**Background**

We make low-priced battery toys and sell them through wholesalers and toy shops. The range lacks an action figure that does something by itself. We want a toy walking robot with a dart launcher in one arm. It is for children from six, for indoor play on hard, smooth floors.

**Goals**

- It walks forward by itself at 30 mm/s or more without toppling.
- It throws a soft-tipped dart at least 1.5 m. Three darts come with it.
- Lamps flash in its face and chest, and it plays sounds.
- A child can turn its head and pose its arms, and they stay where they are put.
- It runs on three AA cells (IEC LR6, up to 14.5 by 50.5 mm), 4.5 V, and draws 1.5 W at its rated walking load.

**Constraints**

- Volume is 200,000 a year. This is a cheap product, and cost outweighs refinement.
- At most 240 mm tall with the arms down, 200 mm wide and 450 g with cells.
- The launcher stores less than 0.08 J and cannot fire nails, sticks or other found objects. Darts are at least 57 mm long.
- The head and arms withstand a 70 N pull along their joints. With the robot held in the hand, a toe withstands 70 N pressed down.
- A foot may be held while the robot walks, or forced forward or back by hand with 40 N, without damage.
- After a drop of 850 mm onto a hard floor, no cells or small parts come free.
- The cells are reached only with a tool, and the fastener stays on the toy or its cover.

We have our own moulding, painting, printing and hand assembly, and a tool room. Regular suppliers offer die castings, stampings, rubber, springs, turned and headed parts, textiles, circuit boards, motors and packaging.

# The design

**What the floor and the child ask of it**

At 450 g the robot weighs 4.4 N. Even with a friction coefficient of one, a foot can push no harder than that, so 4.4 N at the sole is the walking load to cover. The hand loads are much larger, and they size the steel.

**Shuffle, don't lift**

A robot that lifts its feet must bring its weight over one sole at every step. That takes a second motion in each leg and rocks the body from side to side. Driven wheels would need a motor in each foot, with leads down the legs, and the robot would roll instead of walk.

I choose a shuffle. The legs swing in opposition, and rollers in the soles turn forward only. The foot that is pushed back grips while the other rolls ahead. One motor in the chest does it all, and no wire enters a limb.

**Keeping the soles flat**

Each leg swings about 7 degrees either way. A foot fixed to the leg would tip with it, and over an 84 mm sole that is 84 x sin 7° = 10 mm. So each foot hangs on two members of equal length: the leg, 79 mm from hip to ankle, and a levelling link 15 mm behind it.

With the robot held and 70 N on the toe, 41.5 mm ahead of the ankle, the link carries 70 x 41.5 / 15 = 194 N in compression. It is an ABS channel 6.4 mm wide and 4.8 mm deep. It buckles in the plane of swing at about π² x 2200 x 98 / 79² = 340 N. Sideways, with free ends, it would buckle at π² x 2200 x 40 / 79² = 140 N, so it relies on its long eyes to hold them straight.

The leg then pulls on its hip rod with 70 + 194 = 264 N, in line with the foot's middle, 20.1 mm outside the gearbox. On a 4 mm rod that is 264 x 20.1 / 6.28 = 845 MPa, far above the yield of soft wire, so both pivot rods are hardened steel.

**One motor, two opposed cranks**

A size 130 brushed motor stands upright in the chest. Its 8-tooth pinion drives a 28-tooth crown gear, and stages of 10:30, 10:32 and 10:36 follow, 121:1 in all. At 0.7 mN m and an efficiency of 0.6 the crankshaft gets 0.7 x 121 x 0.6 = 51 mN m. Ordinary walking takes less, and runs it at about 70 rpm.

Each crank has a throw of 2.5 mm and works in a slotted horn 20 mm above the hip. That gives 20 N at the pin and 20 x 20 / 79 = 5.1 N at the sole, or about 4.5 N with the pin at its lowest, only 2% above the 4.4 N needed. The efficiency is a guess and must be measured, and the reduction raised if it falls short. A worm drive at an efficiency near 0.35 would give only 3 N.

One swing moves a foot 2 x 79 x 2.5 / 20 = 20 mm, so a turn of the crank is worth 40 mm. I expect to lose about a sixth while the rollers lock, which leaves 40 x 5/6 x 70/60 = 39 mm/s.

There is no slip clutch. A stalled motor takes about 0.6 A, and the board is to stop it after a second above 0.4 A. Shafts run in plain greased holes.

**Soles that hold one way**

Each foot has two acetal rollers with 12 mm rubber tyres, 43 mm apart. A pawl falls by its own weight into a 16-tooth ratchet on each. Springs would add four tiny parts, and a rib above each pawl already keeps it from turning over. A skid under the heel, 0.5 mm off the floor, catches the robot when it leans back.

**A launcher that needs its dart**

If a catch held the spring plunger itself, the launcher could be cocked empty and would then fire whatever is put in. Here the catch is a sprung gate that holds the dart by a 2.5 mm neck, just ahead of the 3.9 mm knob on its tail. The plunger's 1.2 mm tip passes over the raised gate, and its cone pushes the gate aside. Without a knob nothing stays cocked.

A nail has a knob too: its head. So the dart is a cross of 1 mm ribs right to its tail, and the muzzle opens only as a cross of 1.3 mm slots, 4 mm deep. The child turns the dart by an eighth of a turn at most until it slips in.

The spring, of 0.45 mm wire, has a rate of 0.2 N/mm. It is compressed 20.5 mm when cocked and 2.5 mm at the end of the stroke, so it gives 0.1 x (20.5² - 2.5²) = 41 mJ.

Spring cup, gate, spring, plunger and muzzle press together as one cartridge, which is laid into the forearm uncocked.

**Joints that stay where they are put**

Neck and shoulders turn on 10 mm flanged pegs trapped between the torso halves. A 70 N pull loads the flange by 70 / 72 mm² = 1 MPa. An O-ring of 1.5 mm cord in a 1.2 mm gap is squeezed by a fifth and gives the friction. Knees and elbows are fixed, which saves four joints.

**Cells, board and wires**

Cells in the legs would lower the weight, but there are three cells for two legs, and their leads would flex at the hips. They stand side by side in a backpack instead, 14.6 mm apart. The door hooks in at the top and has one screw below, kept in it by a clip.

The board slides into guides on the gearbox, right behind the chest lens, so no wire runs to the front shell. Its three plugs have six, two and three ways, so none fits the wrong socket. The eye's two wires pass through the hollow neck. The power switch carries only the current for sound, lamps and control.

**How it is made at 200,000 a year**

Shells, arms, legs and feet are injection-moulded ABS, with walls of 1.6 mm and about one degree of draft. Most are halves that need no slides. Gears, cranks, rollers, pawls, plunger and trigger are acetal, which slides easily and wears slowly. Lenses are polycarbonate. Dart shafts are polypropylene with a TPE cup moulded on.

Crankshaft, pivot rods and foot pins are headed from wire, which forms their collars without cutting. Cell contacts are stamped and nickel plated.

Motor, speaker, switch, LEDs, plugs, gear pins, O-rings and screws are bought. Thirty screws are the same 2.3 x 8; only the door's differs.

**Building and opening it**

1. Gears, rods and motor go into the right gearbox half. The left half closes over them and the cranks are pressed on.
2. Feet, links and legs are built up, and slide onto the rods and crank pins.
3. Head and arms are built up.
4. Contacts, speaker and switch go into the back shell. Drive and head are laid in, the plugs pushed home, the arms laid in and the front closed with five screws from behind. Cells and door come last.

A child's parent only ever opens the battery door. The same five screws open the torso for repair.

**Check against the brief**

- Speed, 30 mm/s: 39 mm/s by calculation in ordinary walking, and less at full load. Speed and steadiness are to be tested.
- Dart range, 1.5 m: to be tested. I estimate 6 m/s at the muzzle.
- Three darts: met. Lamps and sounds: to be tested. Two LEDs and a speaker are fitted, but the board's circuit is not drawn yet.
- Posing: to be tested.
- Supply: met, with three LR6 cells at 4.5 V. The largest fit 14.6 mm apart, and leave their springs 3.8 mm. Power at rated load: (0.28 + 0.05) A x 4.5 V = 1.5 W, with nothing to spare. The currents are estimates; if they measure higher, the motor needs another winding. Loud sounds and a stall exceed it briefly.
- Size: met, at 210 mm tall with the arms down and about 180 mm wide. A raised arm stands higher than the head.
- Mass, 450 g: estimated at 370 g, or about 400 g with heavy alkaline cells. To be weighed.
- Stored energy: met, 0.042 J with the spring cocked. Dart length: met, 62 mm.
- Found objects: not met yet. Plain rods cannot be cocked, by geometry. The round bore alone, 4.8 mm at its narrowest, would let in a small nail head first, which could catch on the gate as a dart does, and injure an eye when fired. The cross in front of it passes no round head over 1.3 x √2 = 1.84 mm. A pin or brad with a smaller head still goes in, and could catch and injure in the same way. Before release a way to keep the gate from holding one must be worked out, and tried with nails, pins and other odd shapes. The model doesn't have it.
- 70 N on head, arms and toe: to be tested. The hip rod, at 845 MPa, must be ordered to class 10.9, which yields at 940 MPa. The doubt is whether the link buckles sideways: the hold of its eyes must be worked out, and the channel deepened if it is too weak.
- Held foot: to be tested with the cut-off, whose circuit must be drawn first.
- Foot forced with 40 N: to be tested. The acetal crank pin is a weak spot, and so is a pawl's thin shaft if the push comes through a tyre; its stress is still to be worked out, and the shaft thickened if need be. The pin sees 40 x 79 / 20 = 158 N, or 158 x 1.7 / 6.28 = 43 MPa, when the crank is on dead centre and cannot turn away. Acetal yields at about 65 MPa.
- Drop: to be tested.
- Cell access: met. The door's one screw has a cross recess, and its 4 mm clip cannot pass the door's 2.6 mm hole.
- Cost: not costed. The separate left and right shells add moulds.

Three more weaknesses remain. Play in the hip and link pivots lets the body pitch by an estimated 1.8 degrees; if it totters, they must fit closer. The speaker sounds out past the cells, which will muffle it; if it is too faint, it must move. The collar and belt marks are relief without paint.

design.py (build123d, millimetres) builds the pieces and their assembly, and ends with product, the parts list, where each made piece names the folder of its shop programs. Part 1 of 4:

FILE: design.py
"""Toy walking robot with dart launcher. It faces -y; left and right are the robot's own, so its left is +x."""

import math
from bisect import bisect
from functools import cache
from itertools import accumulate

from build123d import *


def tan(degrees):
    return math.tan(math.radians(degrees))


def polar(r, degrees, centre=(0, 0)):
    return centre[0] + r * math.cos(math.radians(degrees)), centre[1] + r * math.sin(math.radians(degrees))


def both(*points):
    """A symmetric outline from one half of it."""
    return [*points, *((-x, y) for x, y in reversed(points) if x)]


def flipped(points):
    return [(-x, y) for x, y in reversed(points)]


def rect(x0, x1, y0, y1):
    return [(x0, y0), (x1, y0), (x1, y1), (x0, y1)]


def centred(*rows):
    return tuple((x, -half, half, *rest) for x, half, *rest in rows)


# ---------------------------------------------------------------- sizes

WALL, RIB = 1.6, 1.3
DRAFT, PIN_DRAFT = 1, 0.6  # degrees: on walls and pockets; on ribs, bosses and bores
PLAY, PRESS = 0.2, 0.03  # on the diameter: a moulded pivot; a steel pin pressed into plastic
PIVOT_PLAY, LEAD_IN = 0.12, 0.4  # a steel pin in a cored hole, at its narrow end; the chamfer at a bore's mouth
RELIEF, GROOVE = 0.7, 0.4  # raised panels and sunk lines
FRONT, SIDE, PLAN = Plane.XZ, Plane.YZ, Plane.XY  # sketches in (x, z) rising to -y, in (y, z) rising to +x, in (x, y) rising to +z
ON_BASE = (Align.CENTER, Align.CENTER, Align.MIN)
UPRIGHT = Plane((0, 0, 0), (0, 0, 1), (0, -1, 0))  # for skins whose stations run up and whose + side is the front

# Thread-forming screws, 2.3 x 8, in bosses that nest across the seam
SCREW_D, SCREW_L, SCREW_HEAD_D, SCREW_HEAD_H = 2.3, 8, 4.4, 1.9
PILOT_D, CLEAR_D, BOSS_D, WELL_D, WELL_BOSS_D, WELL_FLOOR = 1.85, 2.6, 4.7, 4.9, 7.4, 2.4
SPIGOT_D, SPIGOT_H = 3.9, 0.8

# Flanged peg of neck and shoulders, measured inward from the torso's face, with an O-ring 8 x 1.5 in its groove, squeezed 20% for friction
PEG_D, PEG_BORE, PEG_FLANGE_D, PEG_FLANGE, PEG_STUB_D, PEG_L = 10, 5.4, 14, (1.8, 3.2), 9.2, 7.8
RING_D, RING_CORD, RING_SEAT_D, RING_RIB, RING_GROOVE_D, RING_GROOVE_W = 8, 1.5, 10.5, (4.8, 6.4), 8.1, 2
RING_AT = sum(RING_RIB) / 2
FACE_GAP, SEAM_GAP = 0.25, 0.01

# A skin is a list of rows: (station, from, to, height on the + side of the seam, height on the - side, fullness); 0.55 is an ellipse, 1 nearly square.

# Head
NECK_Z, NECK_TURN, NECK_LUG = 168.3, 20, (9.5, 3)
HELMET = centred((NECK_Z + FACE_GAP, 9, 17, 9, 0.5), (170.2, 13, 19.5, 13.5, 0.5), (175, 18, 21, 18.5, 0.55), (182, 19.8, 21.5, 21, 0.58), (190, 19.9, 21.8, 21.5, 0.58),
                 (197, 18.4, 20.5, 20, 0.56), (203, 14, 15.5, 15, 0.55), (206.8, 8.5, 9, 8.5, 0.55), (208.4, 4, 4.5, 4.5, 0.55))
VISOR = both((0, 190.3), (15.6, 190.3), (16.6, 186.1), (14, 180.5), (12.8, 176.4), (3, 174.9), (2.5, 175.9))
VISOR_TABS = [rect(-9, 9, 186, 192.4), rect(-9, 9, 173.6, 179)]
VISOR_HOLLOW = both((14.2, 195), (14.2, 185), (12.4, 180.5), (11.3, 176.4), (11.3, 170))
VISOR_SUNK, VISOR_BACK, VISOR_CUT = 0.4, 2.8, 9
MOUTH = both((2.3, 175.6), (4.4, 169.3))
MOUTH_SLOTS = [rect(-half, half, z, z + 0.6) for half, z in ((1.1, 173.9), (1.5, 172.4), (2.1, 170.9))]
CROWN_LINE, CHIN_LINE = rect(10.7, 11.3, 199.4, 215), [(5.2, 172.2), (10, 172.9), (13.4, 174.9), (13.1, 175.4), (9.8, 173.5), (5.2, 172.8)]
BROW = {1: both((16.6, 191), (17.6, 194), (15, 198), (10, 198.6), (10, 215)), -1: rect(-10, 10, 186, 215)}
BROW_BAND = both((14.4, 192.8), (13.2, 196.9), (0, 197.8))
CREST, CREST_H = {1: rect(-5.3, 5.3, 205, 215), -1: rect(-5.3, 5.3, 190, 215)}, 1.55
EAR_Z, EAR_R, EAR_X, EAR_RIBS = 190.7, 7, 21.6, (-3, -1, 1, 3)
HELMET_SCREWS = [(-8, 197.5), (8, 197.5)]
EYE_Z, LED_D, LED_L, LED_RIM_D, LED_RIM_H, LED_PITCH, LED_WIRE = 183, 5, 8.6, 5.8, 1, 2.54, 0.5  # 5 mm LED
EYE_SOCKET_Y, LED_LEADS = -10.5, 4.6
TIE_BUNDLE, TIE_W, TIE_T, TIE_HEAD_L, TIE_HEAD_W, TIE_HEAD_H = 2, 2.5, 1, 5, 4.7, 3.6  # cable tie on the eye's wires, too large for the neck's bore
TIE_Z = NECK_Z + FACE_GAP + WALL + TIE_HEAD_W / 2 + 0.2

# Torso
TORSO = centred((78.8, 7, 11, 9, 0.6), (80.2, 13, 17.5, 15, 0.6), (86, 17, 21.5, 20, 0.55), (96, 23.5, 24.3, 24, 0.52), (104, 29.3, 25.3, 24, 0.52), (114, 29.6, 25.6, 24, 0.52),
                (124, 32.8, 25.2, 23.5, 0.55), (134, 34, 25.5, 23, 0.62), (146, 33.6, 25.2, 23, 0.68), (157, 31, 22.3, 22, 0.7), (165, 28.2, 17, 18.5, 0.7),
                (169.8, 26, 11, 13, 0.68), (172.8, 18, 5, 5.5, 0.65))
SHOULDER_Z, SHOULDER_X, SHOULDER_R = 154, 34.6, 19.5
SADDLE = both((10.5, NECK_Z), (14, 170.2), (18.5, 175), (18.5, 185))
LEG_OPENING = [(10.6, 70), (10.6, 98.8), (13.6, 102.4), (21, 105.8), (25, 107.1), (40, 107.2), (40, 70)]  # clears the thigh's top at the end of its backward swing
COLLAR = both((2.6, 126), (7.4, 129.4), (10.4, 133.6), (11.7, 140.3), (10.2, 148.7), (17.7, 156.8), (23.2, 164.5), (27.4, 171), (27.4, 178), (16.2, 178), (15.6, 170.5), (13.6, 166), (10.2, 162), (5.2, 159.4), (0, 158.4))
BACK_YOKE = [(24.8, 166.8), (27.4, 171), (27.4, 178), (16.2, 178), (15.6, 170.5), (14.6, 166.8)]
FLANK = [(16.2, 114.9), (17.8, 119.6), (21.6, 124.4), (27.8, 128.3), (32, 132.6), (37, 133), (37, 114.9)]
FLANK_RING = (30.6, 120.4, 7.3, 2.5, 4)  # x, z, distance ahead of the seam, half width and height
BELT, BELT_SKIRT = rect(-40, 40, 110, 114.5), rect(-40, 40, 106.8, 110.5)
BELT_H, BUCKLE_H = 1.1, 1.9
APRON = both((0, 81.6), (4, 82.6), (6.4, 88), (9.6, 105), (18, 105.6), (19, 107.6))
BUCKLE = both((4.4, 102.4), (5.8, 109), (5.2, 112.4))
BUCKLE_GEM = both((1, 105.2), (3.9, 109.6), (3.4, 111.2))
CHEVRON = both((0, 97.8), (4.2, 101.6))
VENT_BARS = [both((2 + 0.17 * k, 87 + 2.35 * k), (2.1 + 0.17 * k, 88.8 + 2.35 * k)) for k in range(4)]
LENS_Z, LENS_D, LENS_DISH_D, LENS_FLANGE_D, LENS_SEAT, LENS_RIM, LENS_TOP = 140.3, 13, 15.6, 15.6, 22.6, 25.4, 28.4
TORSO_SCREWS = [(-18, 155.5), (18, 155.5), (-18, 134), (18, 134), (0, 85.5)]

# Backpack with a bay for three IEC LR6 (AA) cells, 14.5 x 50.5 at most
BACK_Y, BAY_FLOOR_Y, BAY_HALF, BAY_Z, CELL_PITCH = 42, 25.6, 22, 108, 14.6
CELL_D, CELL_L, CELL_SPRING_L, CONTACT_T, CONTACT_W, CONTACT_H = 14.3, 50.3, 4, 0.4, 11.6, 12
DIMPLE_D, DIMPLE_H = 2.6, 0.5  # it meets a cell's pip or centres a spring, and lies below the guides, on which a reversed cell rests
BAY_TOP = BAY_Z + CELL_L + CELL_SPRING_L + 2 * CONTACT_T + DIMPLE_H
CELL_Y = BAY_FLOOR_Y + 7.3
PACK = both((6, 98), (7, 105.8), (25, 105.8), (25, 164.2), (22.8, 166.4))
DOOR = both((5, 98.8), (5.8, 106.6), (22.7, 106.6), (22.7, BAY_TOP))
DOOR_SCREW, DOOR_TABS, DOOR_TAB_W, DOOR_TAB_L = (0, 102.3), (-CELL_PITCH / 2, CELL_PITCH / 2), 5, 1.6
DOOR_GRIPS, DOOR_SWING = (124, 126.5, 129), 7.5
# The door's screw is captive: a DIN 6799 1.5 clip in its groove lies behind the door, and swings the door out on its tabs as the screw is undone
DOOR_SCREW_L, DOOR_BOSS_D, CLIP_AT, CLIP_GROOVE_D, CLIP_D, CLIP_T = 10, 5.6, WALL + 0.15, 1.5, 4, 0.4
CONTACT_TAIL_W, CONTACT_TAIL_L, CONTACT_EYE, CONTACT_EYE_D = 3.2, 5, (0, -3.4), 1
CELL_SPRING = (4.6, 0.4, 3, 7.6)  # outside, wire, active coils, free length
SPEAKER_Y, SPEAKER_Z = 23.1, 147
SPEAKER_D, SPEAKER_H, SPEAKER_RIM, SPEAKER_RIM_H, SPEAKER_TRAY, SPEAKER_FLOOR, SPEAKER_CUP, SPEAKER_VENT = 28, 5, 2, 0.6, 2.6, 22, 13.5, 2.2
SOUND_HOLES = [(0, SPEAKER_Z), *(polar(r, 360 * k / n, (0, SPEAKER_Z)) for r, n in ((4.6, 6), (9.2, 12)) for k in range(n))]
SOUND_HOLE_D = 3
SWITCH_X, SWITCH_Z, SWITCH_BODY, SWITCH_LEVER, SWITCH_TRAVEL = 27.2, 126, (5, 11.5, 5.7), (8, 3, 3), 3  # slide switch SS-12F15
SWITCH_EARS, SWITCH_HOLES = (0.5, 19.5), (2.1, 15)  # thickness and length of its plate; diameter and pitch
# The board slides down two guides on the gearbox with its sockets to the front, so no wire goes to the chest
BOARD_Y, BOARD_Z, BOARD_W, BOARD_H, BOARD_T = -7.6, 148.1, 26, 21, 1.6
BOARD_PLAY, BOARD_LIP, GUIDE_TOP, KEEPER_X = 0.12, 1.4, 153, (9.5, 12.5)
LED_HOLE_D, SOCKET_HOLE_D, LED_STAND, WIRE_D = 0.9, 0.75, 2, 0.9
# JST PH sockets, 2 A; each has its own number of ways, so a plug fits one only: ways, middle on the board as seen from behind, and turn
SOCKETS = {"Harness": (6, (-9.2, -2.3), 90), "Motor": (2, (-2.2, 7.7), 0), "Eye": (3, (9.2, 0.5), -90)}
SOCKET_PITCH, SOCKET_ENDS, SOCKET_SIDES, SOCKET_H, SOCKET_WALL, SOCKET_PIN, SOCKET_TAIL, PLUG_L, PLUG_TOP = 2, 1.95, (-1.7, 2.8), 6, 0.5, 0.5, 3.4, 6.85, 8

# Walking drive: 130 motor, module 0.5, 8:28, 10:30, 10:32, 10:36 = 121:1; places are (y, z)
HIP, LEG_L, LINK_BASE, LINK_DROP = (-8, 98), 79, 15, 2  # with the arms forward, hip and link stand either side of the centre of mass, so that the weight takes up the play of both
CRANK_OFFSET, CRANK_ARM, CRANK_THROW, CRANK_PHASE = 5, 20, 2.5, 19  # the crank lies so far behind and above the hip
ANKLE, CRANK = (HIP[0], HIP[1] - LEG_L), (HIP[0] + CRANK_OFFSET, HIP[1] + CRANK_ARM)
LINK_HIP, LINK_ANKLE = ((y + LINK_BASE, z - LINK_DROP) for y, z in (HIP, ANKLE))
SWING_ENDS = [math.degrees(math.asin((CRANK_OFFSET + way * CRANK_THROW) / math.dist(CRANK, HIP)) - math.atan2(CRANK_OFFSET, CRANK_ARM)) for way in (-1, 1)]
MODULE, SHIFT, BACKLASH = 0.5, 0.3, 0.12
MOTOR_TEETH, CROWN_TEETH, PINION_TEETH, SECOND_TEETH, THIRD_TEETH, OUTPUT_TEETH = 8, 28, 10, 30, 32, 36
MESH_ANGLES = (-67, 20, 105)  # output to third gear, third to second, second to crown
THIRD = polar(MODULE * (PINION_TEETH + OUTPUT_TEETH) / 2, MESH_ANGLES[0], CRANK)
SECOND = polar(MODULE * (PINION_TEETH + THIRD_TEETH) / 2, MESH_ANGLES[1], THIRD)
CROWN = polar(MODULE * (PINION_TEETH + SECOND_TEETH) / 2, MESH_ANGLES[2], SECOND)
CASE_PEGS = {1: [(117, -14.5)], -1: [(112, 21.4), (127.5, 18.9)]}  # z, and the y of the face each stands on
CASE_PEG_D, CASE_PEG_L, CASE_EAR_R = 4, 2.3, 3.1
HORN_X, HORN_T, HORN_HALF, HORN_GUIDE_Z = 15, 3, 6, (107.4, 111.5)
CASE = [(-12.2, 94), (11.2, 91.4), (11.5, 99.8), (17.5, 102.2), (21.4, 108.9), (21.4, 116), (18.9, 120), (18.9, 133.1), (-0.3, 133.1), (-2, 129.7), (-8, 129), (-14.5, 123), (-14.5, 113), (-12.2, 108.5)]
CASE_HALF, CASE_EARS = 9.6, [((-16, 104.5), 0), ((14.4, 97), 140), ((-3.6, 132.8), -45)]  # each ear's screw, and the way to the wall
MOTOR_D, MOTOR_FLATS, MOTOR_L, MOTOR_CAP, MOTOR_BOSS, MOTOR_SHAFT_L, MOTOR_TABS = 20.1, 15.1, 25, 5, (6.1, 1.6), 9, (6.6, 3)
MOTOR_Z, MOTOR_PINION = CROWN[1] + 12.5, 5.6  # the motor's face; the width of its pinion, which is pressed flush with the shaft's end against a flat anvil
CRADLE_HALF, CRADLE_PAD_Z = MOTOR_D / 2 + 0.1 + WALL, 156.2
SHAFT_D, GEAR_PIN_L, SHAFT_CHAMFER = 2, 20, 0.3
ROD_D, ROD_L, ROD_POINT, ROD_COLLAR_D, ROD_COLLAR_L, ROD_BOSS_D = 4, 60, 0.6, 5, 6, 7.4
CRANKSHAFT_D, CRANKSHAFT_L, CRANK_FLAT, GEAR_SEAT_D, GEAR_COLLAR_D, GEAR_COLLAR_T = 4, 29.2, 1, 4.4, 5.4, 1  # each flat lies so far from the axis
# Along x: start of the hub, both faces of the wheel, end of the pinion or hub
CROWN_X, SECOND_X, THIRD_X, OUTPUT_X = (-4.6, -4, -2.7, 1.1), (-1.5, -1.1, 0.9, 3.7), (1, 1.5, 3.5, 7.8), (3.8, 4.1, 7.4, 7.8)
CROWN_RING, CROWN_TOOTH = (6.8, 7.7), (1.08, 0.32, 1.05)  # radii, the inner one clear of where the pinion would undercut; root, tip and height of a tooth
HUB_D, OUTPUT_HUB_D, CASE_BOSS_D, CRANK_BEARING_L, END_PLAY = 3.9, 7, 4.2, 4.6, 0.2
# A well sinks each spur gear's gate mark below its thrust face: in the hub of an idling gear, where no wheel passes, and in the web of the pressed one
MARK_WELL_D, MARK_WELL_H, HUB_MARK_R, WEB_MARK_R = 2.2, 0.6, 1.65, 5
CROWN_SHIM = 0.15  # the crown gear's end play lies toward the pinion, so that its thrust leaves the mesh deep
CRANK_X, CRANK_HUB_D, CRANK_DISC_D, CRANK_DISC_T, CRANK_PIN_D, CRANK_PIN_L = CASE_HALF + END_PLAY, 7.4, 10.4, 1.8, 4, HORN_T + 0.5

# Legs: stations run up, from and to are forward of the torso's seam, the + side is the outer one
LEG_SEAM_X, LEG_LEAN = 32, -0.085  # where the slanted seam would meet the floor, and its slope
THIGH = ((60.3, -13.5, 21.3, 16, 14.6, 0.7), (62, -14.8, 22.6, 17, 15.3, 0.7), (72, -15.5, 22.6, 17, 14.4, 0.7), (88, -15.5, 21.5, 15.5, 13, 0.7), (97, -14.8, 19.8, 14.6, 12.3, 0.7),
         (102, -13.4, 15, 11.5, 10.5, 0.68), (104.4, -8.5, 10, 6, 6, 0.62))
SHIN = ((7, -24, 21.5, 21, 19.8, 0.72), (20, -25, 22.5, 22.5, 19.2, 0.72), (31, -24.5, 21.5, 22, 17.6, 0.7), (40, -21, 18.3, 18.6, 16, 0.66), (47, -16.5, 17, 15.2, 14.6, 0.66),
        (54, -14.5, 21.3, 17, 15.2, 0.68), (57.5, -13.5, 20.5, 16.6, 14.8, 0.68), (60.5, -12.7, 18, 13.8, 12.4, 0.68), (66, -12.7, 17.5, 13.4, 12, 0.68))
ARCH = [(-32, 33), (-17.6, 30.4), (-12.8, 23), (-12, 13), (-9.5, 9.9), (0, 9.9), (11, 15), (17.5, 26), (32, 29), (32, 0), (-32, 0)]  # the shin's lower edge
ANKLE_BOSS, KNEE_BOSS = ((-3, ANKLE[1]), 8.2, 8.9, 55.4), ((-2, 61), 6.2, 10.3, 44.6)  # centre, radius, inner and outer face
THIGH_PLATE, THIGH_BADGE, THIGH_PLATE_H = [(-10.5, 96), (5, 96), (6.5, 74), (1, 70), (-9, 72)], [(-7, 93), (2, 93), (3, 76), (-5.5, 75)], 1.9
SHIN_LINE_W, SHIN_LINES = 0.5, [[(-30, z - dip), (-8, z), (30, z + dip)] for z, dip in ((52.6, -1), (45.6, 1.5), (36.6, 2.5))]
LEG_SCREWS = [(-13, 41.5), (15, 36), (-6, 86)]
HIP_BOSS_D, ANKLE_HUB_D = 7.6, 6.2
PIN_D, PIN_HEAD_D, PIN_HEAD_T, PIN_KNURL_L, ANKLE_PIN_ENDS = 3, 4.6, 0.8, 2.4, (-18, 20)  # the foot's pins; the ends are measured outward from its middle
LINK_W, LINK_T, LINK_FLANGE, LINK_EYE_D, LINK_HUB_L = 6.4, 2.2, (1.6, 4.8), 6.6, 8.4
# The link's upper eye is a sleeve that comes out through a slot in the leg, where it is seen and steered onto its rod; the slot's ends stop a leg that is forced
SLEEVE_D, SLEEVE_END, SLOT_PLAY, SLOT_END_PLAY = 7.6, CASE_HALF + 0.6, 0.35, 0.25

# Feet: stations run from toe to heel, the + side is the upper
FOOT = centred((-49.5, 6, 3.5, 3, 0.6), (-48.3, 13, 7, 4, 0.6), (-43, 21, 11.3, 5, 0.62), (-34, 24.6, 15, 5, 0.62), (-25, 24.6, 18.3, 5, 0.62), (-16, 24.3, 20.3, 5, 0.64),
               (0, 23.8, 20.3, 5, 0.68), (15, 23, 18, 5, 0.68), (27.5, 20, 12, 5, 0.66), (33, 13, 7, 4, 0.6), (34.3, 6, 3.5, 3, 0.6))
FOOT_X, SOLE_SEAM, SOLE_EDGE = 29.7, 6, ((0, 0), (2.2, 0.25), (4.1, 1.1), (5.2, 2.8))  # the sole's edge: depth below the seam, and how far it draws in
INSTEP_HALF, DECK_Z = 13.4, 8.4
PIN_SEAT_X, LINK_X = INSTEP_HALF - 0.05, FOOT_X - LINK_HUB_L / 2
SHIN_POCKET = [(INSTEP_HALF, -22.5), (30, -14), (30, 14), (INSTEP_HALF, 24)]
TOE_BAND = both((0, -36), (11, -35), (19, -31), (22, -25), (22, -19.6), (14.6, -24), (8, -26.6), (0, -27))
TOE_TAB, INSTEP_TAB = both((3.6, -41.5), (5.1, -36.4)), both((6.9, -27.5), (6.5, -19))
TOE_RIM = [(21.4, -36), (28, -36), (28, -17.5), (22.8, -19.2), (22.8, -27)]
# One-way rollers
ROLLERS, TYRE_D, TYRE_W, DRUM_D, AXLE_L = (-30, 13), 12, 8, 8.2, 20
RATCHET_TEETH, RATCHET_R, RATCHET_X = 16, (4.4, 5.3), (4.2, 7)
PAWL_AT, PAWL_SHAFT_D, CRADLE_X = (8.3, 5.6), 2.2, (7.8, 11.4)  # the pawl's pivot from the axle
PAWL_TOP, PAWL_LIFT = 1.6, 12  # its back over the pivot; degrees until it meets a rib, so that it falls back however the robot has lain
SOLE_SCREWS = [(0, -40.8), (0, -2), (0, 27)]
HEEL_SKID, HEEL_SKID_Z = rect(-7, 7, 30, 33), 0.5  # catches the robot when it leans back

# Shoulder pods, drawn upright: stations run up from the shoulder axis, from and to are x, the + side is the rear
POD = ((-23.4, 35.5, 42, 4.5, 5, 0.55), (-22, 33, 45, 9.5, 11.5, 0.58), (-15.5, 31, 47.5, 16.2, 20, 0.6), (-4, 30.5, 51, 21, 24, 0.6), (8, 30.5, 56, 21, 24.3, 0.6), (17.5, 31.5, 59.6, 16.5, 21.3, 0.6),
       (23.8, 35.5, 56.5, 9.5, 13, 0.57), (25.8, 42, 51, 4.5, 5, 0.55))
POD_PLATE, POD_PLATE_H = [(43.5, -18), (48, -6), (52.5, 6), (54.8, 14), (55.4, 19.6), (70, 19.6), (70, -18)], 1.1
INSERT = [(42, -15, 2.6), (45.6, -11.6, 6), (52.2, 6, 14), (52.2, 17, 6), (38.6, 17, 6), (37.6, 5, 14), (38.8, -11.6, 6)]
INSERT_H, INSERT_FLOOR, INSERT_DOMES = 1.5, 17.2, [((45.3, 10.4), 4.2), ((44.1, 2), 3.6), ((42.8, -5.2), 2.7)]
INSERT_PEGS, INSERT_PEG_D, POD_SCREWS = [(43.5, 12), (44.5, -1)], 2.6, [(40.2, -8.5), (40, 17)]
POD_TILT, LEFT_ARM_DROP = 36, 8

# Upper arms: the profile is measured back from the elbow
ARM_X, ARM_SPLAY, ARM_L, ELBOW_BEND, FOREARM_ROLL, FOREARM_L = 54.3, 16.5, 22, 23, 53, 64
UPPER_ARM = [(-38, 5), (-29, 5.8), (-20, 8, 12), (-11.4, 7.6), (-11, 7.1), (0, 8.1), (4, 7.2)]
ARM_CREASE = [(-10.6, -4.6), (-0.5, -5.9), (-0.5, -5.3), (-10.6, -4)]  # on the inner front of the shank
ARM_PINS, ARM_PIN_D, ARM_PIN_REACH = {1: -29.5, -1: -35}, 3.8, 9.6  # cross pins into the pod's front and rear
ELBOW_SQUARE, ELBOW_COLLAR_R, ELBOW_FLANGE_R, ELBOW_WALL = 10.4, 10.4, 9, (6.55, 8.25)

# Forearms: x runs forward from the face of the muzzle, z is up, +y is the robot's left
FOREARM_END, CUFF_END = ELBOW_WALL[0] + 0.05 - FOREARM_L, -10
FOREARM_REAR = [(FOREARM_END, 5), (FOREARM_END + 0.5, 12.8, 2.5), (-48, 17.4, 25)]
LAUNCHER_SKIN = [*FOREARM_REAR, (-35, 18.7, 50), (-21.5, 17.4, 1), (-19.5, 15.5), (CUFF_END - 0.3, 15, 1.5), (CUFF_END, 9)]
FIST_SKIN = [*FOREARM_REAR, (-35, 18.6, 50), (-19.5, 16.4), (-18, 17.9, 2), (CUFF_END - 1.6, 17.6, 3), (CUFF_END - 0.3, 14.2, 2), (CUFF_END, 9)]
SIDE_BOSS = (-33.5, 5.3, 20.3)  # place, radius, reach
FIST_GROOVE = [(-52, 0), (-25.8, 0), (-24.6, -1.9), (-20.4, -1.9), (-20.4, -0.3), (-23.7, -0.3), (-24.9, 1.6), (-52, 1.6)]
FOREARM_SCREWS = [(-22.6, 10), (-44, -10)]
WRIST_D, WRIST_FLANGE_D, WRIST_FLANGE, WRIST_FLATS = 23.6, 26.2, (-13.4, -12.05), 24
SIGHT_PAD, SIGHT_PANEL, PAD_SLOPE = [(-31, -6), (-15.6, -5), (-15.6, 5), (-31, 6)], [(-28.5, -4.2), (-16.8, -3.8), (-16.8, 3.8), (-28.5, 4.2)], 18
TRIGGER_HOUSE, TRIGGER_STRAP = [(-41, -3.6), (-37.5, -5.2), (-31.4, -6.6), (-31.4, 6.6), (-37.5, 5.2), (-41, 3.6)], rect(-53, -42, -3.6, 3.6)
SIGHT_TOP, HOUSE_TOP, HOUSE_STUDS = 19.2, 21.2, (-41, 29, 2.3, 20)  # the studs: place, angle from the top, radius, reach
FINGER_W, FIST_FRONT, FIST_ROLL = 6.1, 5, 4

# Darts and launcher
DART_L, DART_D, DART_FIN, KNOB, DART_NECK, DART_COLLAR = 62, 4.6, 1, (3.9, 4.4), (2.5, 7.2), (5, 50.4, 51.6)  # diameters, and how far from the tail each ends
CUP_D, CUP_STEM_D, CUP_BELL, CUP_LIP, CUP_L, DART_TAIL = 15, 5.8, 6.2, 0.7, DART_L - DART_COLLAR[2], -33.5
LOOSE_DARTS = [(78.5, -30), (99, -30)]
STROKE, TRIGGER_STROKE, BARREL_D, THROAT_D, DART_BORE, FOLLOWER_BORE = 18, 3, 10.9, 4.95, 5.15, 8.3
MUZZLE_CROSS = (1.3, 4.8, -4)  # the opening that fits the dart's ribs: width of its slots, the bore's waist at its inner end, and where that lies
FOLLOWER_D, FOLLOWER_L, FOLLOWER_NOSE, FOLLOWER_TIP_D, FOLLOWER_CONE = 8.05, 16, 5.5, 1.2, 32  # the cone's half angle
GATE_RISE, TRIGGER_ARM = 0.15, 3.2  # the gate rests on the dart's neck, and without a dart rises only this much more, short of the follower's tip; depth of the arm to the button
GATE, GATE_HALF, GATE_Z, BUTTON, BUTTON_TOP = (-28.9, -27.3), 6.4, (-7, 14.5), rect(-37, -33, -2, 2), 24.6
SPRING_FLOOR, GATE_SEAT_Z, GATE_PLAY = DART_TAIL - FOLLOWER_L - 0.5, -15, 0.15
# Cup, gate, spring, follower and muzzle are one cartridge: the gate slides in the cup's breech, and the barrel is pressed into the socket in front of that
BREECH, BREECH_HALF, BREECH_H, BARREL_SOCKET_D, BARREL_SOCKET_END, BARREL_PRESS = (-30.55, -25.9), 8, 6.7, 13.2, -21.5, 0.08
BARREL_END, BARREL_ROOT, BARREL_KEY_W, BARREL_KEY_END = GATE[1] + GATE_PLAY, -2.3, 1.6, -23.5
LAUNCH_SPRING, TRIGGER_SPRING = (6, 0.45, 12, 31.5), (4, 0.3, 6, 9.6)  # outside, wire, active coils, free length


# ---------------------------------------------------------------- modelling helpers

def stations(rows, grow, count=22):
    """Evenly spaced rows on a smooth curve that rounds off the given ones, moved out by grow."""
    for _ in range(5):
        rows = [rows[0], *(tuple(u + (v - u) * t for u, v in zip(a, b)) for a, b in zip(rows, rows[1:]) for t in (0.25, 0.75)), rows[-1]]
    xs = [r[0] for r in rows]

    def row_at(x):
        k = min(max(bisect(xs, x) - 1, 0), len(xs) - 2)
        t = min(max((x - xs[k]) / (xs[k + 1] - xs[k]), 0), 1)
        return [u + (v - u) * t for u, v in zip(rows[k], rows[k + 1])]

    fine, ball = [], [polar(grow, 180 * k / 24) for k in range(25)]
    for k in range(201):
        x = xs[0] - grow + (xs[-1] - xs[0] + 2 * grow) * (1 - math.cos(math.pi * k / 200)) / 2
        near = [(row_at(x + along), out) for along, out in ball if xs[0] - 1e-6 <= x + along <= xs[-1] + 1e-6]
        reach = lambda i, way: way * (max if grow > 0 else min)(way * r[i] + out for r, out in near)
        fine.append((x, reach(1, -1), reach(2, 1), reach(3, 1), reach(4, 1), row_at(x)[5]) if grow <= 0 else (x, *(v + grow * way for v, way in zip(row_at(x)[1:5], (-1, 1, 1, 1))), row_at(x)[5]))
    run = [0, *accumulate(math.hypot(b[0] - a[0], max(abs(v - u) for u, v in zip(a[1:5], b[1:5]))) for a, b in zip(fine, fine[1:]))]
    spots = [(min(bisect(run, s := run[-1] * k / (count - 1)) - 1, 199), s) for k in range(count)]
    return [tuple(u + (v - u) * (s - run[k]) / (run[k + 1] - run[k]) for u, v in zip(fine[k], fine[k + 1])) for k, s in spots]


@cache
def hull(rows, side, grow=0.0, lean=0.0):
    """Half of a skin, along x, on that side of the seam z = lean * x. It reaches a little past the seam, and every face has draft."""
    rows, wires = stations(rows, grow), []
    middle, half_length, past = (rows[0][0] + rows[-1][0]) / 2, (rows[-1][0] - rows[0][0]) / 2, 0.6 - 0.12 * grow
    for x, y0, y1, above, below, full in rows:
        y, half, high = (y0 + y1) / 2, (y1 - y0) / 2, (above if side > 0 else below) + past
        flank = half - min(tan(1.5 * DRAFT) * full * high, half * (1 - full) / 2)
        poles = both((half, 0), (flank, full * high), (full * half, high))
        points = [Vector(x - (x - middle) / half_length * tan(1.5 * DRAFT) * h, y + u, lean * x + side * (h - past)) for u, h in poles]
        wires.append(Wire([Edge.make_bspline(points, [0] * 4 + [0.5] * 2 + [1] * 4, 3), Edge.make_line(points[-1], points[0])]))
    return Solid.make_loft(wires)


def inset(points, by):
    """A polygon with every side moved in."""
    pairs = list(zip(points, [*points[1:], points[0]]))
    hand = math.copysign(1, sum(a[0] * b[1] - a[1] * b[0] for a, b in pairs))
    inward = [Vector(a[1] - b[1], b[0] - a[0]).normalized() * hand for a, b in pairs]
    return [(*tuple(Vector(p[:2]) + (m + n) * (by / (1 + m.dot(n))))[:2], *p[2:]) for p, m, n in zip(points, [inward[-1], *inward], inward)]


def outline(points, r=0.0):
    """A closed wire through corners (x, y) or (x, y, radius); r rounds those without a radius of their own."""
    arcs = []
    for before, corner, after in zip([points[-1], *points], points, [*points[1:], points[0]]):
        p, radius = Vector(corner[:2]), corner[2] if len(corner) > 2 else r
        u, v = Vector(before[:2]) - p, Vector(after[:2]) - p
        half = math.radians(u.get_angle(v)) / 2
        leg = min(radius / math.tan(half), 0.48 * u.length, 0.48 * v.length)
        u, v = u.normalized(), v.normalized()
        arcs.append([p + u * leg, p + (u + v).normalized() * (leg * (1 - math.sin(half)) / math.cos(half)), p + v * leg] if leg > 0.01 else [p])
    edges = []
    for arc, following in zip(arcs, [*arcs[1:], arcs[0]]):
        edges += [Edge.make_three_point_arc(*arc)] if len(arc) > 1 else []
        edges.append(Edge.make_line(arc[-1], following[0]))
    return Wire(edges)


def prism(plane, points, start, end, draft=DRAFT, r=0.0):
    """An outline on the plane, extruded from start to end; it narrows by the draft on its way."""
    first = Pos(0, 0, start) * outline(points, r)
    if not draft:
        return plane * Solid.extrude(Face(first), (0, 0, end - start))
    by = tan(draft) * abs(end - start)
    return plane * Solid.make_loft([first, Pos(0, 0, end) * outline(inset(points, by), r)], ruled=True)


def post(plane, at, d, start, end, draft=PIN_DRAFT):
    """A round boss or core pin square to the plane: d across at start, narrowing by the draft toward end."""
    base = Plane((*at, start), (1, 0, 0), (0, 0, math.copysign(1, end - start)))
    length = abs(end - start)
    return plane * (Solid.make_cone(d / 2, d / 2 - tan(draft) * length, length, base) if draft else Solid.make_cylinder(d / 2, length, base))


def lead_in(plane, at, d, mouth, way, size=LEAD_IN):
    """The chamfer at the mouth of a bore of d, which runs that way along the plane's normal."""
    return post(plane, at, d + 2 * size + 0.2, mouth - 0.1 * way, mouth + (size + 0.1) * way, 45)


def turned(plane, profile, side=1, closed=False):
    """A profile of (along, radius) or (along, radius, corner radius) revolved about the plane's x axis; its own seam lies away from that side."""
    points = profile if closed or profile[0][1] == profile[-1][1] == 0 else [(profile[0][0], 0), *profile, (profile[-1][0], 0)]
    return plane * Solid.revolve(Rot(-80 * side, 0, 0) * Face(outline(points)), 360, Axis.X)


def past_seam(plane, side):
    """All that the half on this side leaves to the other one."""
    return prism(plane, rect(-250, 250, -250, 250), SEAM_GAP * side, -100 * side, 0)


def patch(skin, plane, side, *outlines, r=1.0):
    """The parts of a skin that lie under outlines drawn on the plane."""
    return skin & Part([prism(plane, points, -60 * side, 60 * side, 0, r) for points in outlines])


def scoop(skin, plane, side, *outlines, r=0.0, start=-0.3, draft=0):
    """All that lies outside a skin under the outlines: the tool that sinks them to it."""
    return Part([prism(plane, points, start * side, 60 * side, -draft, r) for points in outlines]) - skin


def sloping(skin, plane, side, points, base, top, r):
    """A prism under the outline whose wall slopes where it passes from base to top, both measured above the skin."""
    rim, over = outline(points, r), math.copysign(0.25, top - base)
    run, lengths = 0.45 * abs(top - base + 2 * over), [edge.length for edge in rim.order_edges()]
    knots = [(end - length * k / n) / rim.length for end, length in zip(accumulate(lengths), lengths) if length > 0.5 for n in [math.ceil(length / 14)] for k in range(n, 0, -1)]
    along = [u for a, b in zip(knots, [*knots[1:], 1 + knots[0]]) for u in (a, (a + b) / 2 % 1)]
    up = sum(((rim @ u).cross(rim @ v) for u, v in zip(along, [*along[1:], along[0]])), Vector()).normalized()
    depths = [rise(skin, plane, rim @ u, side) for u in along]
    spots = [(rim @ u, (rim % u).cross(up), max(depth, 0.62 * max(depths))) for u, depth in zip(along, depths)]  # where the skin is steep the edge stays square
    (low, wide), (high, narrow), rings = *sorted([(base - over, run), (top + over, -run)]), []
    for out, level, follow in ((wide + math.copysign(0.45, wide), -12, 0), (wide, low, 1), (narrow, high, 1), (narrow, 45, 0)):
        ring = [p + n * out + Vector(0, 0, side * (level + follow * depth)) for p, n, depth in spots]
        rings.append([Edge.make_bezier(a, middle * 2 - (a + b) / 2, b) for a, middle, b in zip(ring[::2], ring[1::2], [*ring[2::2], ring[0]])])
    walls = [Face.make_surface_from_curves(a, b) for lower, upper in zip(rings, rings[1:]) for a, b in zip(lower, upper)]
    return plane * Solid(Shell([Face(Wire(rings[0])), *walls, Face(Wire(rings[-1]))]))


def panel(skin, plane, side, points, top, base=0.0, r=1.0):
    """A raised panel with a sloping edge, from base to top above the skin."""
    return skin(top) & sloping(skin(0.0), plane, side, points, base, top, r)


def recess(skin, plane, side, points, floor, base=0.0, r=1.0):
    """The tool for a sunk panel with a sloping edge."""
    return sloping(skin(0.0), plane, side, points, base, floor, r) - skin(floor)


def rib(plane, points, side, start=-1.0, end=45.0):
    """A rib that has this outline where it starts, near the seam, and thickens toward the shell's wall."""
    return prism(plane, points, start * side, end * side, -PIN_DRAFT)


def screw_bosses(plane, places, side, d):
    return [post(plane, at, d, -2 * side, 45 * side, -PIN_DRAFT) for at in places]


def rise(skin, plane, at, side):
    """How far from the plane the skin lies, over that place."""
    hits = skin.find_intersection_points(Axis(plane.from_local_coords(at), plane.z_dir))
    return max((side * plane.to_local_coords(point).Z for point, _ in hits), default=0)


def spigots(plane, places, side):
    return [post(plane, at, SPIGOT_D, side, -SPIGOT_H * side, 0) for at in places]


def pilots(plane, places, side, room):
    """Pilot holes, cored down toward the wall."""
    return [post(plane, at, PILOT_D, -side, side * min(rise(room, plane, at, side) - 0.7, 8 * PILOT_D)) for at in places]


def wells(plane, places, side, grow=0.0):
    return [post(plane, at, WELL_D + 2 * grow, (WELL_FLOOR - grow) * side, 46 * side, -PIN_DRAFT) for at in places]


def screw_seats(plane, places, side):
    """Well, clearance hole and the socket in which the other half's spigot bottoms."""
    return [*wells(plane, places, side), *(post(plane, at, CLEAR_D, -side, 3 * side, 0) for at in places),
            *(post(plane, at, SPIGOT_D + PLAY, -side, (SPIGOT_H + SEAM_GAP) * side, 0) for at in places)]


def peg(plane, side):
    """Neck or shoulder peg along the plane's x axis, which starts at the torso's face and points into it."""
    (a, b), near, far = PEG_FLANGE, RING_AT - RING_GROOVE_W / 2, RING_AT + RING_GROOVE_W / 2
    return turned(plane, [(-FACE_GAP - 1, PEG_D / 2), (a, PEG_D / 2), (a + 0.1, PEG_FLANGE_D / 2), (b - 0.1, PEG_FLANGE_D / 2), (b, PEG_STUB_D / 2),
                          (near - 0.05, PEG_STUB_D / 2), (near, RING_GROOVE_D / 2), (far, RING_GROOVE_D / 2), (far + 0.05, PEG_STUB_D / 2), (PEG_L - 0.3, PEG_STUB_D / 2), (PEG_L, PEG_STUB_D / 2 - 0.5)], side)


def peg_bore(plane, side, grow=0.0):
    return turned(plane, [(-FACE_GAP - 3, PEG_BORE / 2 + grow), (PEG_L + 0.5, PEG_BORE / 2 + grow)], side)


def peg_seat(plane, side, grow=0.0):
    """The torso's bores for a peg: a plain bearing in the wall, and the friction ring's seat in the rib behind it."""
    return turned(plane, [(-1, (PEG_D + PLAY) / 2 + grow), (3, (PEG_D + PLAY) / 2 + grow), (3.5, RING_SEAT_D / 2 + grow), (PEG_L + 1, RING_SEAT_D / 2 + grow)], side)


ALONG_Z = Plane((0, 0, 0), (0, 0, 1), (1, 0, 0))  # the plane for a turned piece that stands upright


def along_x(y=0.0, z=0.0):
    """The plane for a turned feature whose axis runs along x."""
    return Plane((0, y, z), (1, 0, 0), (0, 0, 1))


def both_ways(plane, points, up, down, draft=DRAFT, r=0.0):
    """An outline extruded to both sides of a parting, with draft on each."""
    return prism(plane, points, 0, up, draft, r) + prism(plane, points, 0, -down, draft, r)


def coil(outer, wire, length):
    """A coil spring at its fitted length."""
    with BuildPart() as spring:
        with BuildSketch():
            Circle(outer / 2)
            Circle(outer / 2 - wire, mode=Mode.SUBTRACT)
        extrude(amount=length)
    return spring.part


def dowel(d, length):
    with BuildPart() as pin:
        Cylinder(d / 2, length, align=ON_BASE)
        chamfer(pin.edges().filter_by(GeomType.CIRCLE), d / 10)
    return pin.part


# ---------------------------------------------------------------- head

NECK = Plane((0, 0, NECK_Z), (0, 0, -1), (0, -1, 0))


def helmet_skin(side, grow=0.0):
    return UPRIGHT * hull(HELMET, side, grow)


def helmet_half(side):
    skin = lambda grow: helmet_skin(side, grow)
    with BuildPart() as room:
        add(helmet_skin(side, -WALL))
        add(screw_bosses(FRONT, HELMET_SCREWS, side, BOSS_D if side > 0 else WELL_BOSS_D), mode=Mode.SUBTRACT)
    with BuildPart() as half:
        add(helmet_skin(side))
        add(panel(skin, FRONT, side, BROW[side], RELIEF / 2))
        add(panel(skin, FRONT, side, CREST[side], CREST_H, RELIEF / 2))
        if side > 0:
            add(panel(skin, FRONT, side, BROW_BAND, RELIEF, RELIEF / 2))
            add(panel(skin, FRONT, side, MOUTH, CREST_H, RELIEF))
            add(scoop(skin(CREST_H - 0.5), FRONT, side, *MOUTH_SLOTS), mode=Mode.SUBTRACT)
            add(scoop(skin(-0.25), FRONT, side, CROWN_LINE, flipped(CROWN_LINE), CHIN_LINE, flipped(CHIN_LINE)), mode=Mode.SUBTRACT)
        for hand in (-1, 1):  # ear pads, ribbed in front
            ear = Plane((0, 0, EAR_Z), (hand, 0, 0), (0, -1, 0))
            add(turned(ear, [(16.5, EAR_R + 0.3), (EAR_X - 1, EAR_R - 0.4, 1), (EAR_X, 2)], side))
            if side > 0:
                add([prism(FRONT, rect(hand * 17.6, hand * (EAR_X - 0.6), EAR_Z + z - 0.5, EAR_Z + z + 0.5), 3, 7.6 - abs(z) / 4) for z in EAR_RIBS])
        add(peg(NECK, side))
        with Locations((0, 0, NECK_Z - sum(PEG_FLANGE) / 2)):  # two lugs that limit the turn
            Box(2 * NECK_LUG[0], 2 * NECK_LUG[1], 1.1)
        add(room.part, mode=Mode.SUBTRACT)
        add(past_seam(FRONT, side), mode=Mode.SUBTRACT)
        add(peg_bore(NECK, side), mode=Mode.SUBTRACT)
    return half.part


def make_helmet_front():
    with BuildPart() as helmet:
        add(helmet_half(1))
        add(spigots(FRONT, HELMET_SCREWS, 1))
        add([prism(FRONT, VISOR, 3, 30, 0, 0.4), *pilots(FRONT, HELMET_SCREWS, 1, helmet_skin(1, -WALL))], mode=Mode.SUBTRACT)
    return helmet.part


def make_helmet_rear():
    with BuildPart() as helmet:
        add(helmet_half(-1))
        add(screw_seats(FRONT, HELMET_SCREWS, -1), mode=Mode.SUBTRACT)
    return helmet.part


def make_visor():
    with BuildPart() as visor:
        add(helmet_skin(1, -VISOR_SUNK) & prism(FRONT, inset(VISOR, 0.12), VISOR_CUT, 30, PIN_DRAFT, 0.4))
        add(patch(helmet_skin(1, -WALL - 0.06), FRONT, 1, *VISOR_TABS))
        add(patch(helmet_skin(1, -VISOR_BACK), FRONT, 1, VISOR_HOLLOW, r=0) - post(FRONT, (0, EYE_Z), LED_D + 2.4, -EYE_SOCKET_Y, 30, -PIN_DRAFT), mode=Mode.SUBTRACT)
        add(post(FRONT, (0, EYE_Z), LED_D, -EYE_SOCKET_Y - 0.5, LED_L - EYE_SOCKET_Y - 0.7), mode=Mode.SUBTRACT)  # socket for the LED
    return visor.part


# ---------------------------------------------------------------- torso

SHOULDERS = [Plane((hand * SHOULDER_X, 0, SHOULDER_Z), (-hand, 0, 0), (0, -1, 0)) for hand in (1, -1)]
CONTACT_SLOTS = [rect(x - CONTACT_TAIL_W / 2 - 0.3, x + CONTACT_TAIL_W / 2 + 0.3, z - 0.6, z + 0.6) for x in (CELL_PITCH, -CELL_PITCH) for z in (BAY_Z + 0.6, BAY_TOP - 0.6)]


def torso_skin(side, grow=0.0):
    return UPRIGHT * hull(TORSO, side, grow)


def saddle(side, grow=0.0):
    return prism(FRONT, inset(SADDLE, grow), -side, 40 * side, -DRAFT, 2)


def bay(grow=0.0):
    return prism(FRONT, inset(rect(-BAY_HALF, BAY_HALF, BAY_Z, BAY_TOP), -grow), grow - BAY_FLOOR_Y, -BACK_Y - 3, -PIN_DRAFT)


def leg_openings(side, grow=0.0):
    return [prism(FRONT, inset(points, -grow), -side, 32 * side, 1.5 * DRAFT, 2) for points in (LEG_OPENING, flipped(LEG_OPENING))]


def switch_slot(grow=0.0):
    half = (SWITCH_LEVER[1] + SWITCH_TRAVEL) / 2 + 0.5 + grow
    return prism(SIDE, rect(-half, half, SWITCH_Z - SWITCH_LEVER[2] / 2 - 0.3 - grow, SWITCH_Z + SWITCH_LEVER[2] / 2 + 0.3 + grow), SWITCH_X, SHOULDER_X + 1, 0)

def torso_form(side, grow=0.0):
    """Chest, pelvis, shoulder barrels and backpack as one solid; a negative grow gives the room inside."""
    x, r = SHOULDER_X + grow, SHOULDER_R + grow
    with BuildPart() as barrel:
        add(turned(Plane((0, 0, SHOULDER_Z), (1, 0, 0), (0, -1, 0)), both((x + 1, r), (SHOULDER_X - 2, r - 0.2), (26, r - 4), (18, r - 9)), side))
        add(prism(FRONT, rect(-x, x, 100, 200), -0.4 * side, 30 * side), mode=Mode.INTERSECT)
    with BuildPart() as form:
        add([torso_skin(side, grow), barrel.part])
        if side < 0:
            pack = prism(FRONT, inset(PACK, -grow), -4, -BACK_Y - 2 * grow, PIN_DRAFT, 0.8)
            add(pack - prism(FRONT, rect(-30, 30, BAY_Z + grow - 0.2, 170), -BAY_FLOOR_Y - grow, -50, -PIN_DRAFT) if grow else pack)
        add(saddle(side, grow), mode=Mode.SUBTRACT)
    return form.part


def torso_ribs(side):
    """What both halves have inside: seats for the friction rings, neck stops, guides for the leg horns, the switch's cradle, sockets for the gearbox."""
    near, far = RING_RIB
    stop = NECK_LUG[0] * math.sin(math.radians(NECK_TURN)) + NECK_LUG[1] * math.cos(math.radians(NECK_TURN))
    guide = HORN_X + HORN_T + 0.4
    low, high = HORN_GUIDE_Z
    pairs = [(rect(SHOULDER_X - far, SHOULDER_X - near, SHOULDER_Z - 8, SHOULDER_Z + 8), -1), (rect(6.9, 8.9, NECK_Z - 3.2, NECK_Z), stop),
             ([(guide, low), (36, low), (36, low + RIB), (guide + RIB, low + RIB), (guide + RIB, high), (guide, high)], -1)]
    if side < 0:  # pads on the upper screw bosses steady the motor's cradle
        pairs.append((rect(CRADLE_HALF + 0.3, 15.5, CRADLE_PAD_Z, CRADLE_PAD_Z + RIB), 3))
    else:  # two ribs keep the board down in its guides
        top = BOARD_Z + BOARD_H / 2 + 0.3
        pairs.append((rect(*KEEPER_X, top, top + RIB), -BOARD_Y - BOARD_T - 1))
    return [*(rib(FRONT, p, side, start) for points, start in pairs for p in (points, flipped(points))), rib(FRONT, rect(-7.2, 7.2, NECK_Z - far, NECK_Z - near), side),
            rib(FRONT, rect(SWITCH_X - 4.6, 36, SWITCH_Z - RIB / 2, SWITCH_Z + RIB / 2), side, SWITCH_BODY[1] / 2 - 0.5), rib(FRONT, rect(SWITCH_X - 3.4, SWITCH_X - 3.4 + RIB, SWITCH_Z - 4.4, SWITCH_Z + 4.4), side),
            *(post(FRONT, (0, z), CASE_PEG_D + 2.6, -y + 0.1 * side, 40 * side, -PIN_DRAFT) for z, y in CASE_PEGS[side]),
            *screw_bosses(FRONT, TORSO_SCREWS, side, BOSS_D if side > 0 else WELL_BOSS_D)]


def torso_cuts(side):
    deep, long, high = SWITCH_BODY
    return [past_seam(FRONT, side), *leg_openings(side), *(peg_seat(p, side) for p in (NECK, *SHOULDERS)), switch_slot(),
            *(prism(FRONT, rect(SWITCH_X - back - 0.2, SWITCH_X + 0.2, SWITCH_Z - high / 2 - 0.2, SWITCH_Z + high / 2 + 0.2), -side, (length / 2 + room) * side, PIN_DRAFT)
              for back, length, room in ((deep, long, 0.1), (*SWITCH_EARS, 0.3))),
            *(post(FRONT, (0, z), CASE_PEG_D + 0.15, -y, -y + side * (CASE_PEG_L + 0.2 if side < 0 else 9)) for z, y in CASE_PEGS[side])]


def make_torso_front():
    skin = lambda grow: torso_skin(1, grow)
    with BuildPart() as room:
        add(torso_form(1, -WALL))
        add([*torso_ribs(1), post(FRONT, (0, LENS_Z), LENS_FLANGE_D + 1, LENS_SEAT, 30, 0)], mode=Mode.SUBTRACT)
    with BuildPart() as torso:
        add(torso_form(1))
        add([recess(skin, FRONT, 1, points, -GROOVE, r=4) for points in (FLANK, flipped(FLANK))], mode=Mode.SUBTRACT)
        add(panel(skin, FRONT, 1, COLLAR, RELIEF, r=3) - saddle(1, -0.3))
        add(panel(skin, FRONT, 1, BELT_SKIRT, GROOVE))
        add(panel(skin, FRONT, 1, APRON, RELIEF))
        add(panel(skin, FRONT, 1, BELT, BELT_H))
        for points in (CHEVRON, *VENT_BARS):
            add(panel(skin, FRONT, 1, points, BELT_H, RELIEF))
        add(panel(skin, FRONT, 1, BUCKLE, BUCKLE_H, RELIEF))
        add(panel(skin, FRONT, 1, BUCKLE_GEM, BUCKLE_H + 0.5, BUCKLE_H, r=1.5))
        x, z, ahead, wide, tall = FLANK_RING
        for hand in (-1, 1):  # the two rings on the flanks
            for mode, sections in ((Mode.ADD, ((-0.3, 0), (ahead, 0.25))), (Mode.SUBTRACT, ((ahead - RELIEF, 1.6), (ahead + 0.3, 1.2)))):
                for level, less in sections:
                    with BuildSketch(FRONT.offset(level)):
                        with Locations((hand * x, z)):
                            Ellipse(wide - less, tall - less, rotation=-20 * hand)
                loft(ruled=True, mode=mode)
        add(room.part, mode=Mode.SUBTRACT)
        add(torso_cuts(1), mode=Mode.SUBTRACT)
        add(spigots(FRONT, TORSO_SCREWS, 1))
        add([*pilots(FRONT, TORSO_SCREWS, 1, skin(-WALL)), post(FRONT, (0, LENS_Z), LENS_D + PLAY, 20, 30, 0), post(FRONT, (0, LENS_Z), LENS_DISH_D + 4, LENS_RIM + 2, LENS_RIM - 0.8, 52)], mode=Mode.SUBTRACT)
    return torso.part


def door_slots(grow=0.0):
    return [prism(PLAN, inset(rect(x - DOOR_TAB_W / 2 - 0.3, x + DOOR_TAB_W / 2 + 0.3, BACK_Y - WALL - 1.5, BACK_Y - WALL + 0.1), -grow), BAY_TOP - 0.1, BAY_TOP + 8, -PIN_DRAFT) for x in DOOR_TABS]


def contact_guides():
    """Posts that hold the contact plates by their edges against the ends of the bay, and the ribs between the cells."""
    out, edge = [], CELL_PITCH * 1.5
    for z, way in ((BAY_Z, 1), (BAY_TOP, -1)):
        for x in (-edge, way * CELL_PITCH / 2, edge):
            lip, stem = sorted((z + way * (CONTACT_T + 0.02), z + way * 1.55)), sorted((z - way, z + way))
            out += [prism(FRONT, rect(max(x - half, -BAY_HALF - 1), min(x + half, BAY_HALF + 1), *span), 0.2 - BAY_FLOOR_Y, -BAY_FLOOR_Y - 9, PIN_DRAFT)
                    for half, span in ((2.6, lip), ((CELL_PITCH - CONTACT_W) / 2 - 0.05, stem))]
    return out + [prism(FRONT, rect(x - 0.7, x + 0.7, 114, 130), 0.2 - BAY_FLOOR_Y, -BAY_FLOOR_Y - 3.6) for x in DOOR_TABS]


def make_torso_back():
    skin = lambda grow: torso_skin(-1, grow)
    with BuildPart() as room:
        add(torso_form(-1, -WALL))
        add([*torso_ribs(-1), post(FRONT, DOOR_SCREW, DOOR_BOSS_D, DOOR_SCREW_L + 2.2 - BACK_Y, -BACK_Y, -PIN_DRAFT),
             post(FRONT, (0, SPEAKER_Z), SPEAKER_D + 2.6, 1.4 - SPEAKER_Y, -30, 0)], mode=Mode.SUBTRACT)
        add([post(FRONT, (0, SPEAKER_Z), SPEAKER_D + PLAY, -20, -SPEAKER_Y, 0), post(FRONT, (0, SPEAKER_Z), SPEAKER_D - 2 * SPEAKER_RIM, -20, WALL - BAY_FLOOR_Y, 0)])
    with BuildPart() as torso:
        add(torso_form(-1))
        add(patch(skin(RELIEF), FRONT, -1, BACK_YOKE, flipped(BACK_YOKE)) - saddle(-1, -0.3))
        add(panel(skin, FRONT, -1, BELT_SKIRT, GROOVE))
        add(panel(skin, FRONT, -1, BELT, BELT_H))
        add([room.part, bay(), prism(FRONT, [(x, z - 10 * (z < 110)) for x, z in inset(DOOR, -0.15)], WALL - BACK_Y, -BACK_Y - 1, 0)], mode=Mode.SUBTRACT)
        add(contact_guides())
        add(torso_cuts(-1), mode=Mode.SUBTRACT)
        add([*screw_seats(FRONT, TORSO_SCREWS, -1)[len(TORSO_SCREWS):], *(w & past_seam(FRONT.offset(-BAY_FLOOR_Y - 1), -1) for w in wells(FRONT, TORSO_SCREWS, -1)), *door_slots(),
             post(FRONT, DOOR_SCREW, PILOT_D, 1 - BACK_Y, DOOR_SCREW_L + 0.9 - BACK_Y), post(FRONT, DOOR_SCREW, CLIP_D + 0.6, 1 - BACK_Y, CLIP_AT + CLIP_T + 0.35 - BACK_Y),
             *(prism(FRONT, slot, -23, -BAY_FLOOR_Y - 0.1, 0) for slot in CONTACT_SLOTS),
             *(post(FRONT, at, SOUND_HOLE_D, -23.5, -BAY_FLOOR_Y - 0.5, 0) for at in SOUND_HOLES)], mode=Mode.SUBTRACT)
    return torso.part


def make_chest_lens():
    with BuildPart() as lens:
        seat, dome = LENS_SEAT - 0.02, LENS_D / 2
        with BuildSketch(Plane.XZ):
            with BuildLine():
                Polyline((dome, LENS_RIM), (dome + 0.04, seat), (LENS_FLANGE_D / 2, seat), (LENS_FLANGE_D / 2, seat - 1.2), (dome - 1.2, seat - 1.2), (dome - 1.3, LENS_RIM - 0.5))
                TangentArc((0, LENS_TOP - 1.3), (dome - 1.3, LENS_RIM - 0.5), tangent=(1, 0))
                Line((0, LENS_TOP - 1.3), (0, LENS_TOP))
                TangentArc((0, LENS_TOP), (dome, LENS_RIM), tangent=(1, 0))
            make_face()
        revolve(axis=Axis.Z)
    return lens.part


def make_battery_door():
    inner = WALL - BACK_Y
    with BuildPart() as door:
        add(prism(FRONT, DOOR, inner, -BACK_Y, DRAFT, 0.5))
        add([prism(FRONT, rect(x - DOOR_TAB_W / 2, x + DOOR_TAB_W / 2, BAY_TOP - 2.4, BAY_TOP + DOOR_TAB_L), inner, inner + 1.3) for x in DOOR_TABS])
        add([prism(FRONT, rect(-6, 6, z - 0.5, z + 0.5), 0.1 - BACK_Y, -BACK_Y - 0.4) for z in DOOR_GRIPS])
        add([post(FRONT, at, d, inner + 0.1, -BACK_Y - 1, 0) for at, d in ((DOOR_SCREW, CLEAR_D), *((at, SOUND_HOLE_D) for at in SOUND_HOLES))], mode=Mode.SUBTRACT)
    return door.part


def contact_dimples(cells):
    return [((k - (cells - 1) / 2) * CELL_PITCH, CELL_Y - BAY_FLOOR_Y) for k in range(cells)]


def contact_outline(cells, tail_l=CONTACT_TAIL_L, corner=0.6):
    """A contact plate for one or two cells, from the floor of the bay up; barbs bite the guides, and a tail passes through the floor."""
    half, x = (CONTACT_W + (cells - 1) * CELL_PITCH) / 2, contact_dimples(cells)[0][0]
    tail = [(x - CONTACT_TAIL_W / 2, 0, 0.3), (x - CONTACT_TAIL_W / 2, -tail_l, corner), (x + CONTACT_TAIL_W / 2, -tail_l, corner), (x + CONTACT_TAIL_W / 2, 0, 0.3)]
    right = [(half - 0.3, 0, 0.5), (half - 0.3, 2), (half + 0.13, 4), (half + 0.13, 5), (half - 0.3, 5.4), (half - 0.3, CONTACT_H, 1)]
    return [*tail, *right, *((-x, *rest) for x, *rest in reversed(right))]


def contact_plate(cells, *tail):
    with BuildPart() as plate:
        extrude(Face(outline(contact_outline(cells, *tail))), CONTACT_T, dir=(0, 0, 1))
        for level, mode in ((CONTACT_T, Mode.ADD), (0, Mode.SUBTRACT)):
            add([post(PLAN, at, DIMPLE_D + 2 * DIMPLE_H, level, level + DIMPLE_H, 45) for at in contact_dimples(cells)], mode=mode)
    return plate.part


def make_end_contact():
    with BuildPart() as contact:
        add(contact_plate(1))
        with Locations(CONTACT_EYE):
            Cylinder(CONTACT_EYE_D / 2, 4 * CONTACT_T, mode=Mode.SUBTRACT)
    return contact.part


def make_bridge_contact():
    """Its tail is folded behind the floor once the plate is in."""
    x, back = contact_dimples(2)[0][0], WALL + 0.02
    fold = [(0.5 - back, 0), (-back - CONTACT_T, 0, 2 * CONTACT_T), (-back - CONTACT_T, CONTACT_TAIL_L - back), (-back, CONTACT_TAIL_L - back), (-back, CONTACT_T, CONTACT_T), (0.5 - back, CONTACT_T)]
    with BuildPart() as contact:
        add([contact_plate(2, back - 0.45, 0), prism(SIDE, fold, x - CONTACT_TAIL_W / 2, x + CONTACT_TAIL_W / 2, 0)])
    return contact.part


def make_cell_spring():
    return coil(*CELL_SPRING[:2], CELL_SPRING_L)


def socket_pins(name):
    """Places of a socket's pins on the board, from the last to the first."""
    ways, middle, turn = SOCKETS[name]
    return [polar(SOCKET_PITCH * (k - (ways - 1) / 2), turn, middle) for k in range(ways)]


def make_sound_board():
    with BuildPart() as board:
        with BuildSketch():
            Rectangle(BOARD_W, BOARD_H)
            with Locations(*[(way * LED_PITCH / 2, LENS_Z - BOARD_Z) for way in (-1, 1)]):
                Circle(LED_HOLE_D / 2, mode=Mode.SUBTRACT)
            with Locations(*[at for name in SOCKETS for at in socket_pins(name)]):
                Circle(SOCKET_HOLE_D / 2, mode=Mode.SUBTRACT)
        extrude(amount=BOARD_T)
    return board.part


# ---------------------------------------------------------------- gearbox and cranks

GEAR_AXES = [(CROWN, CROWN_X), (SECOND, SECOND_X), (THIRD, THIRD_X)]
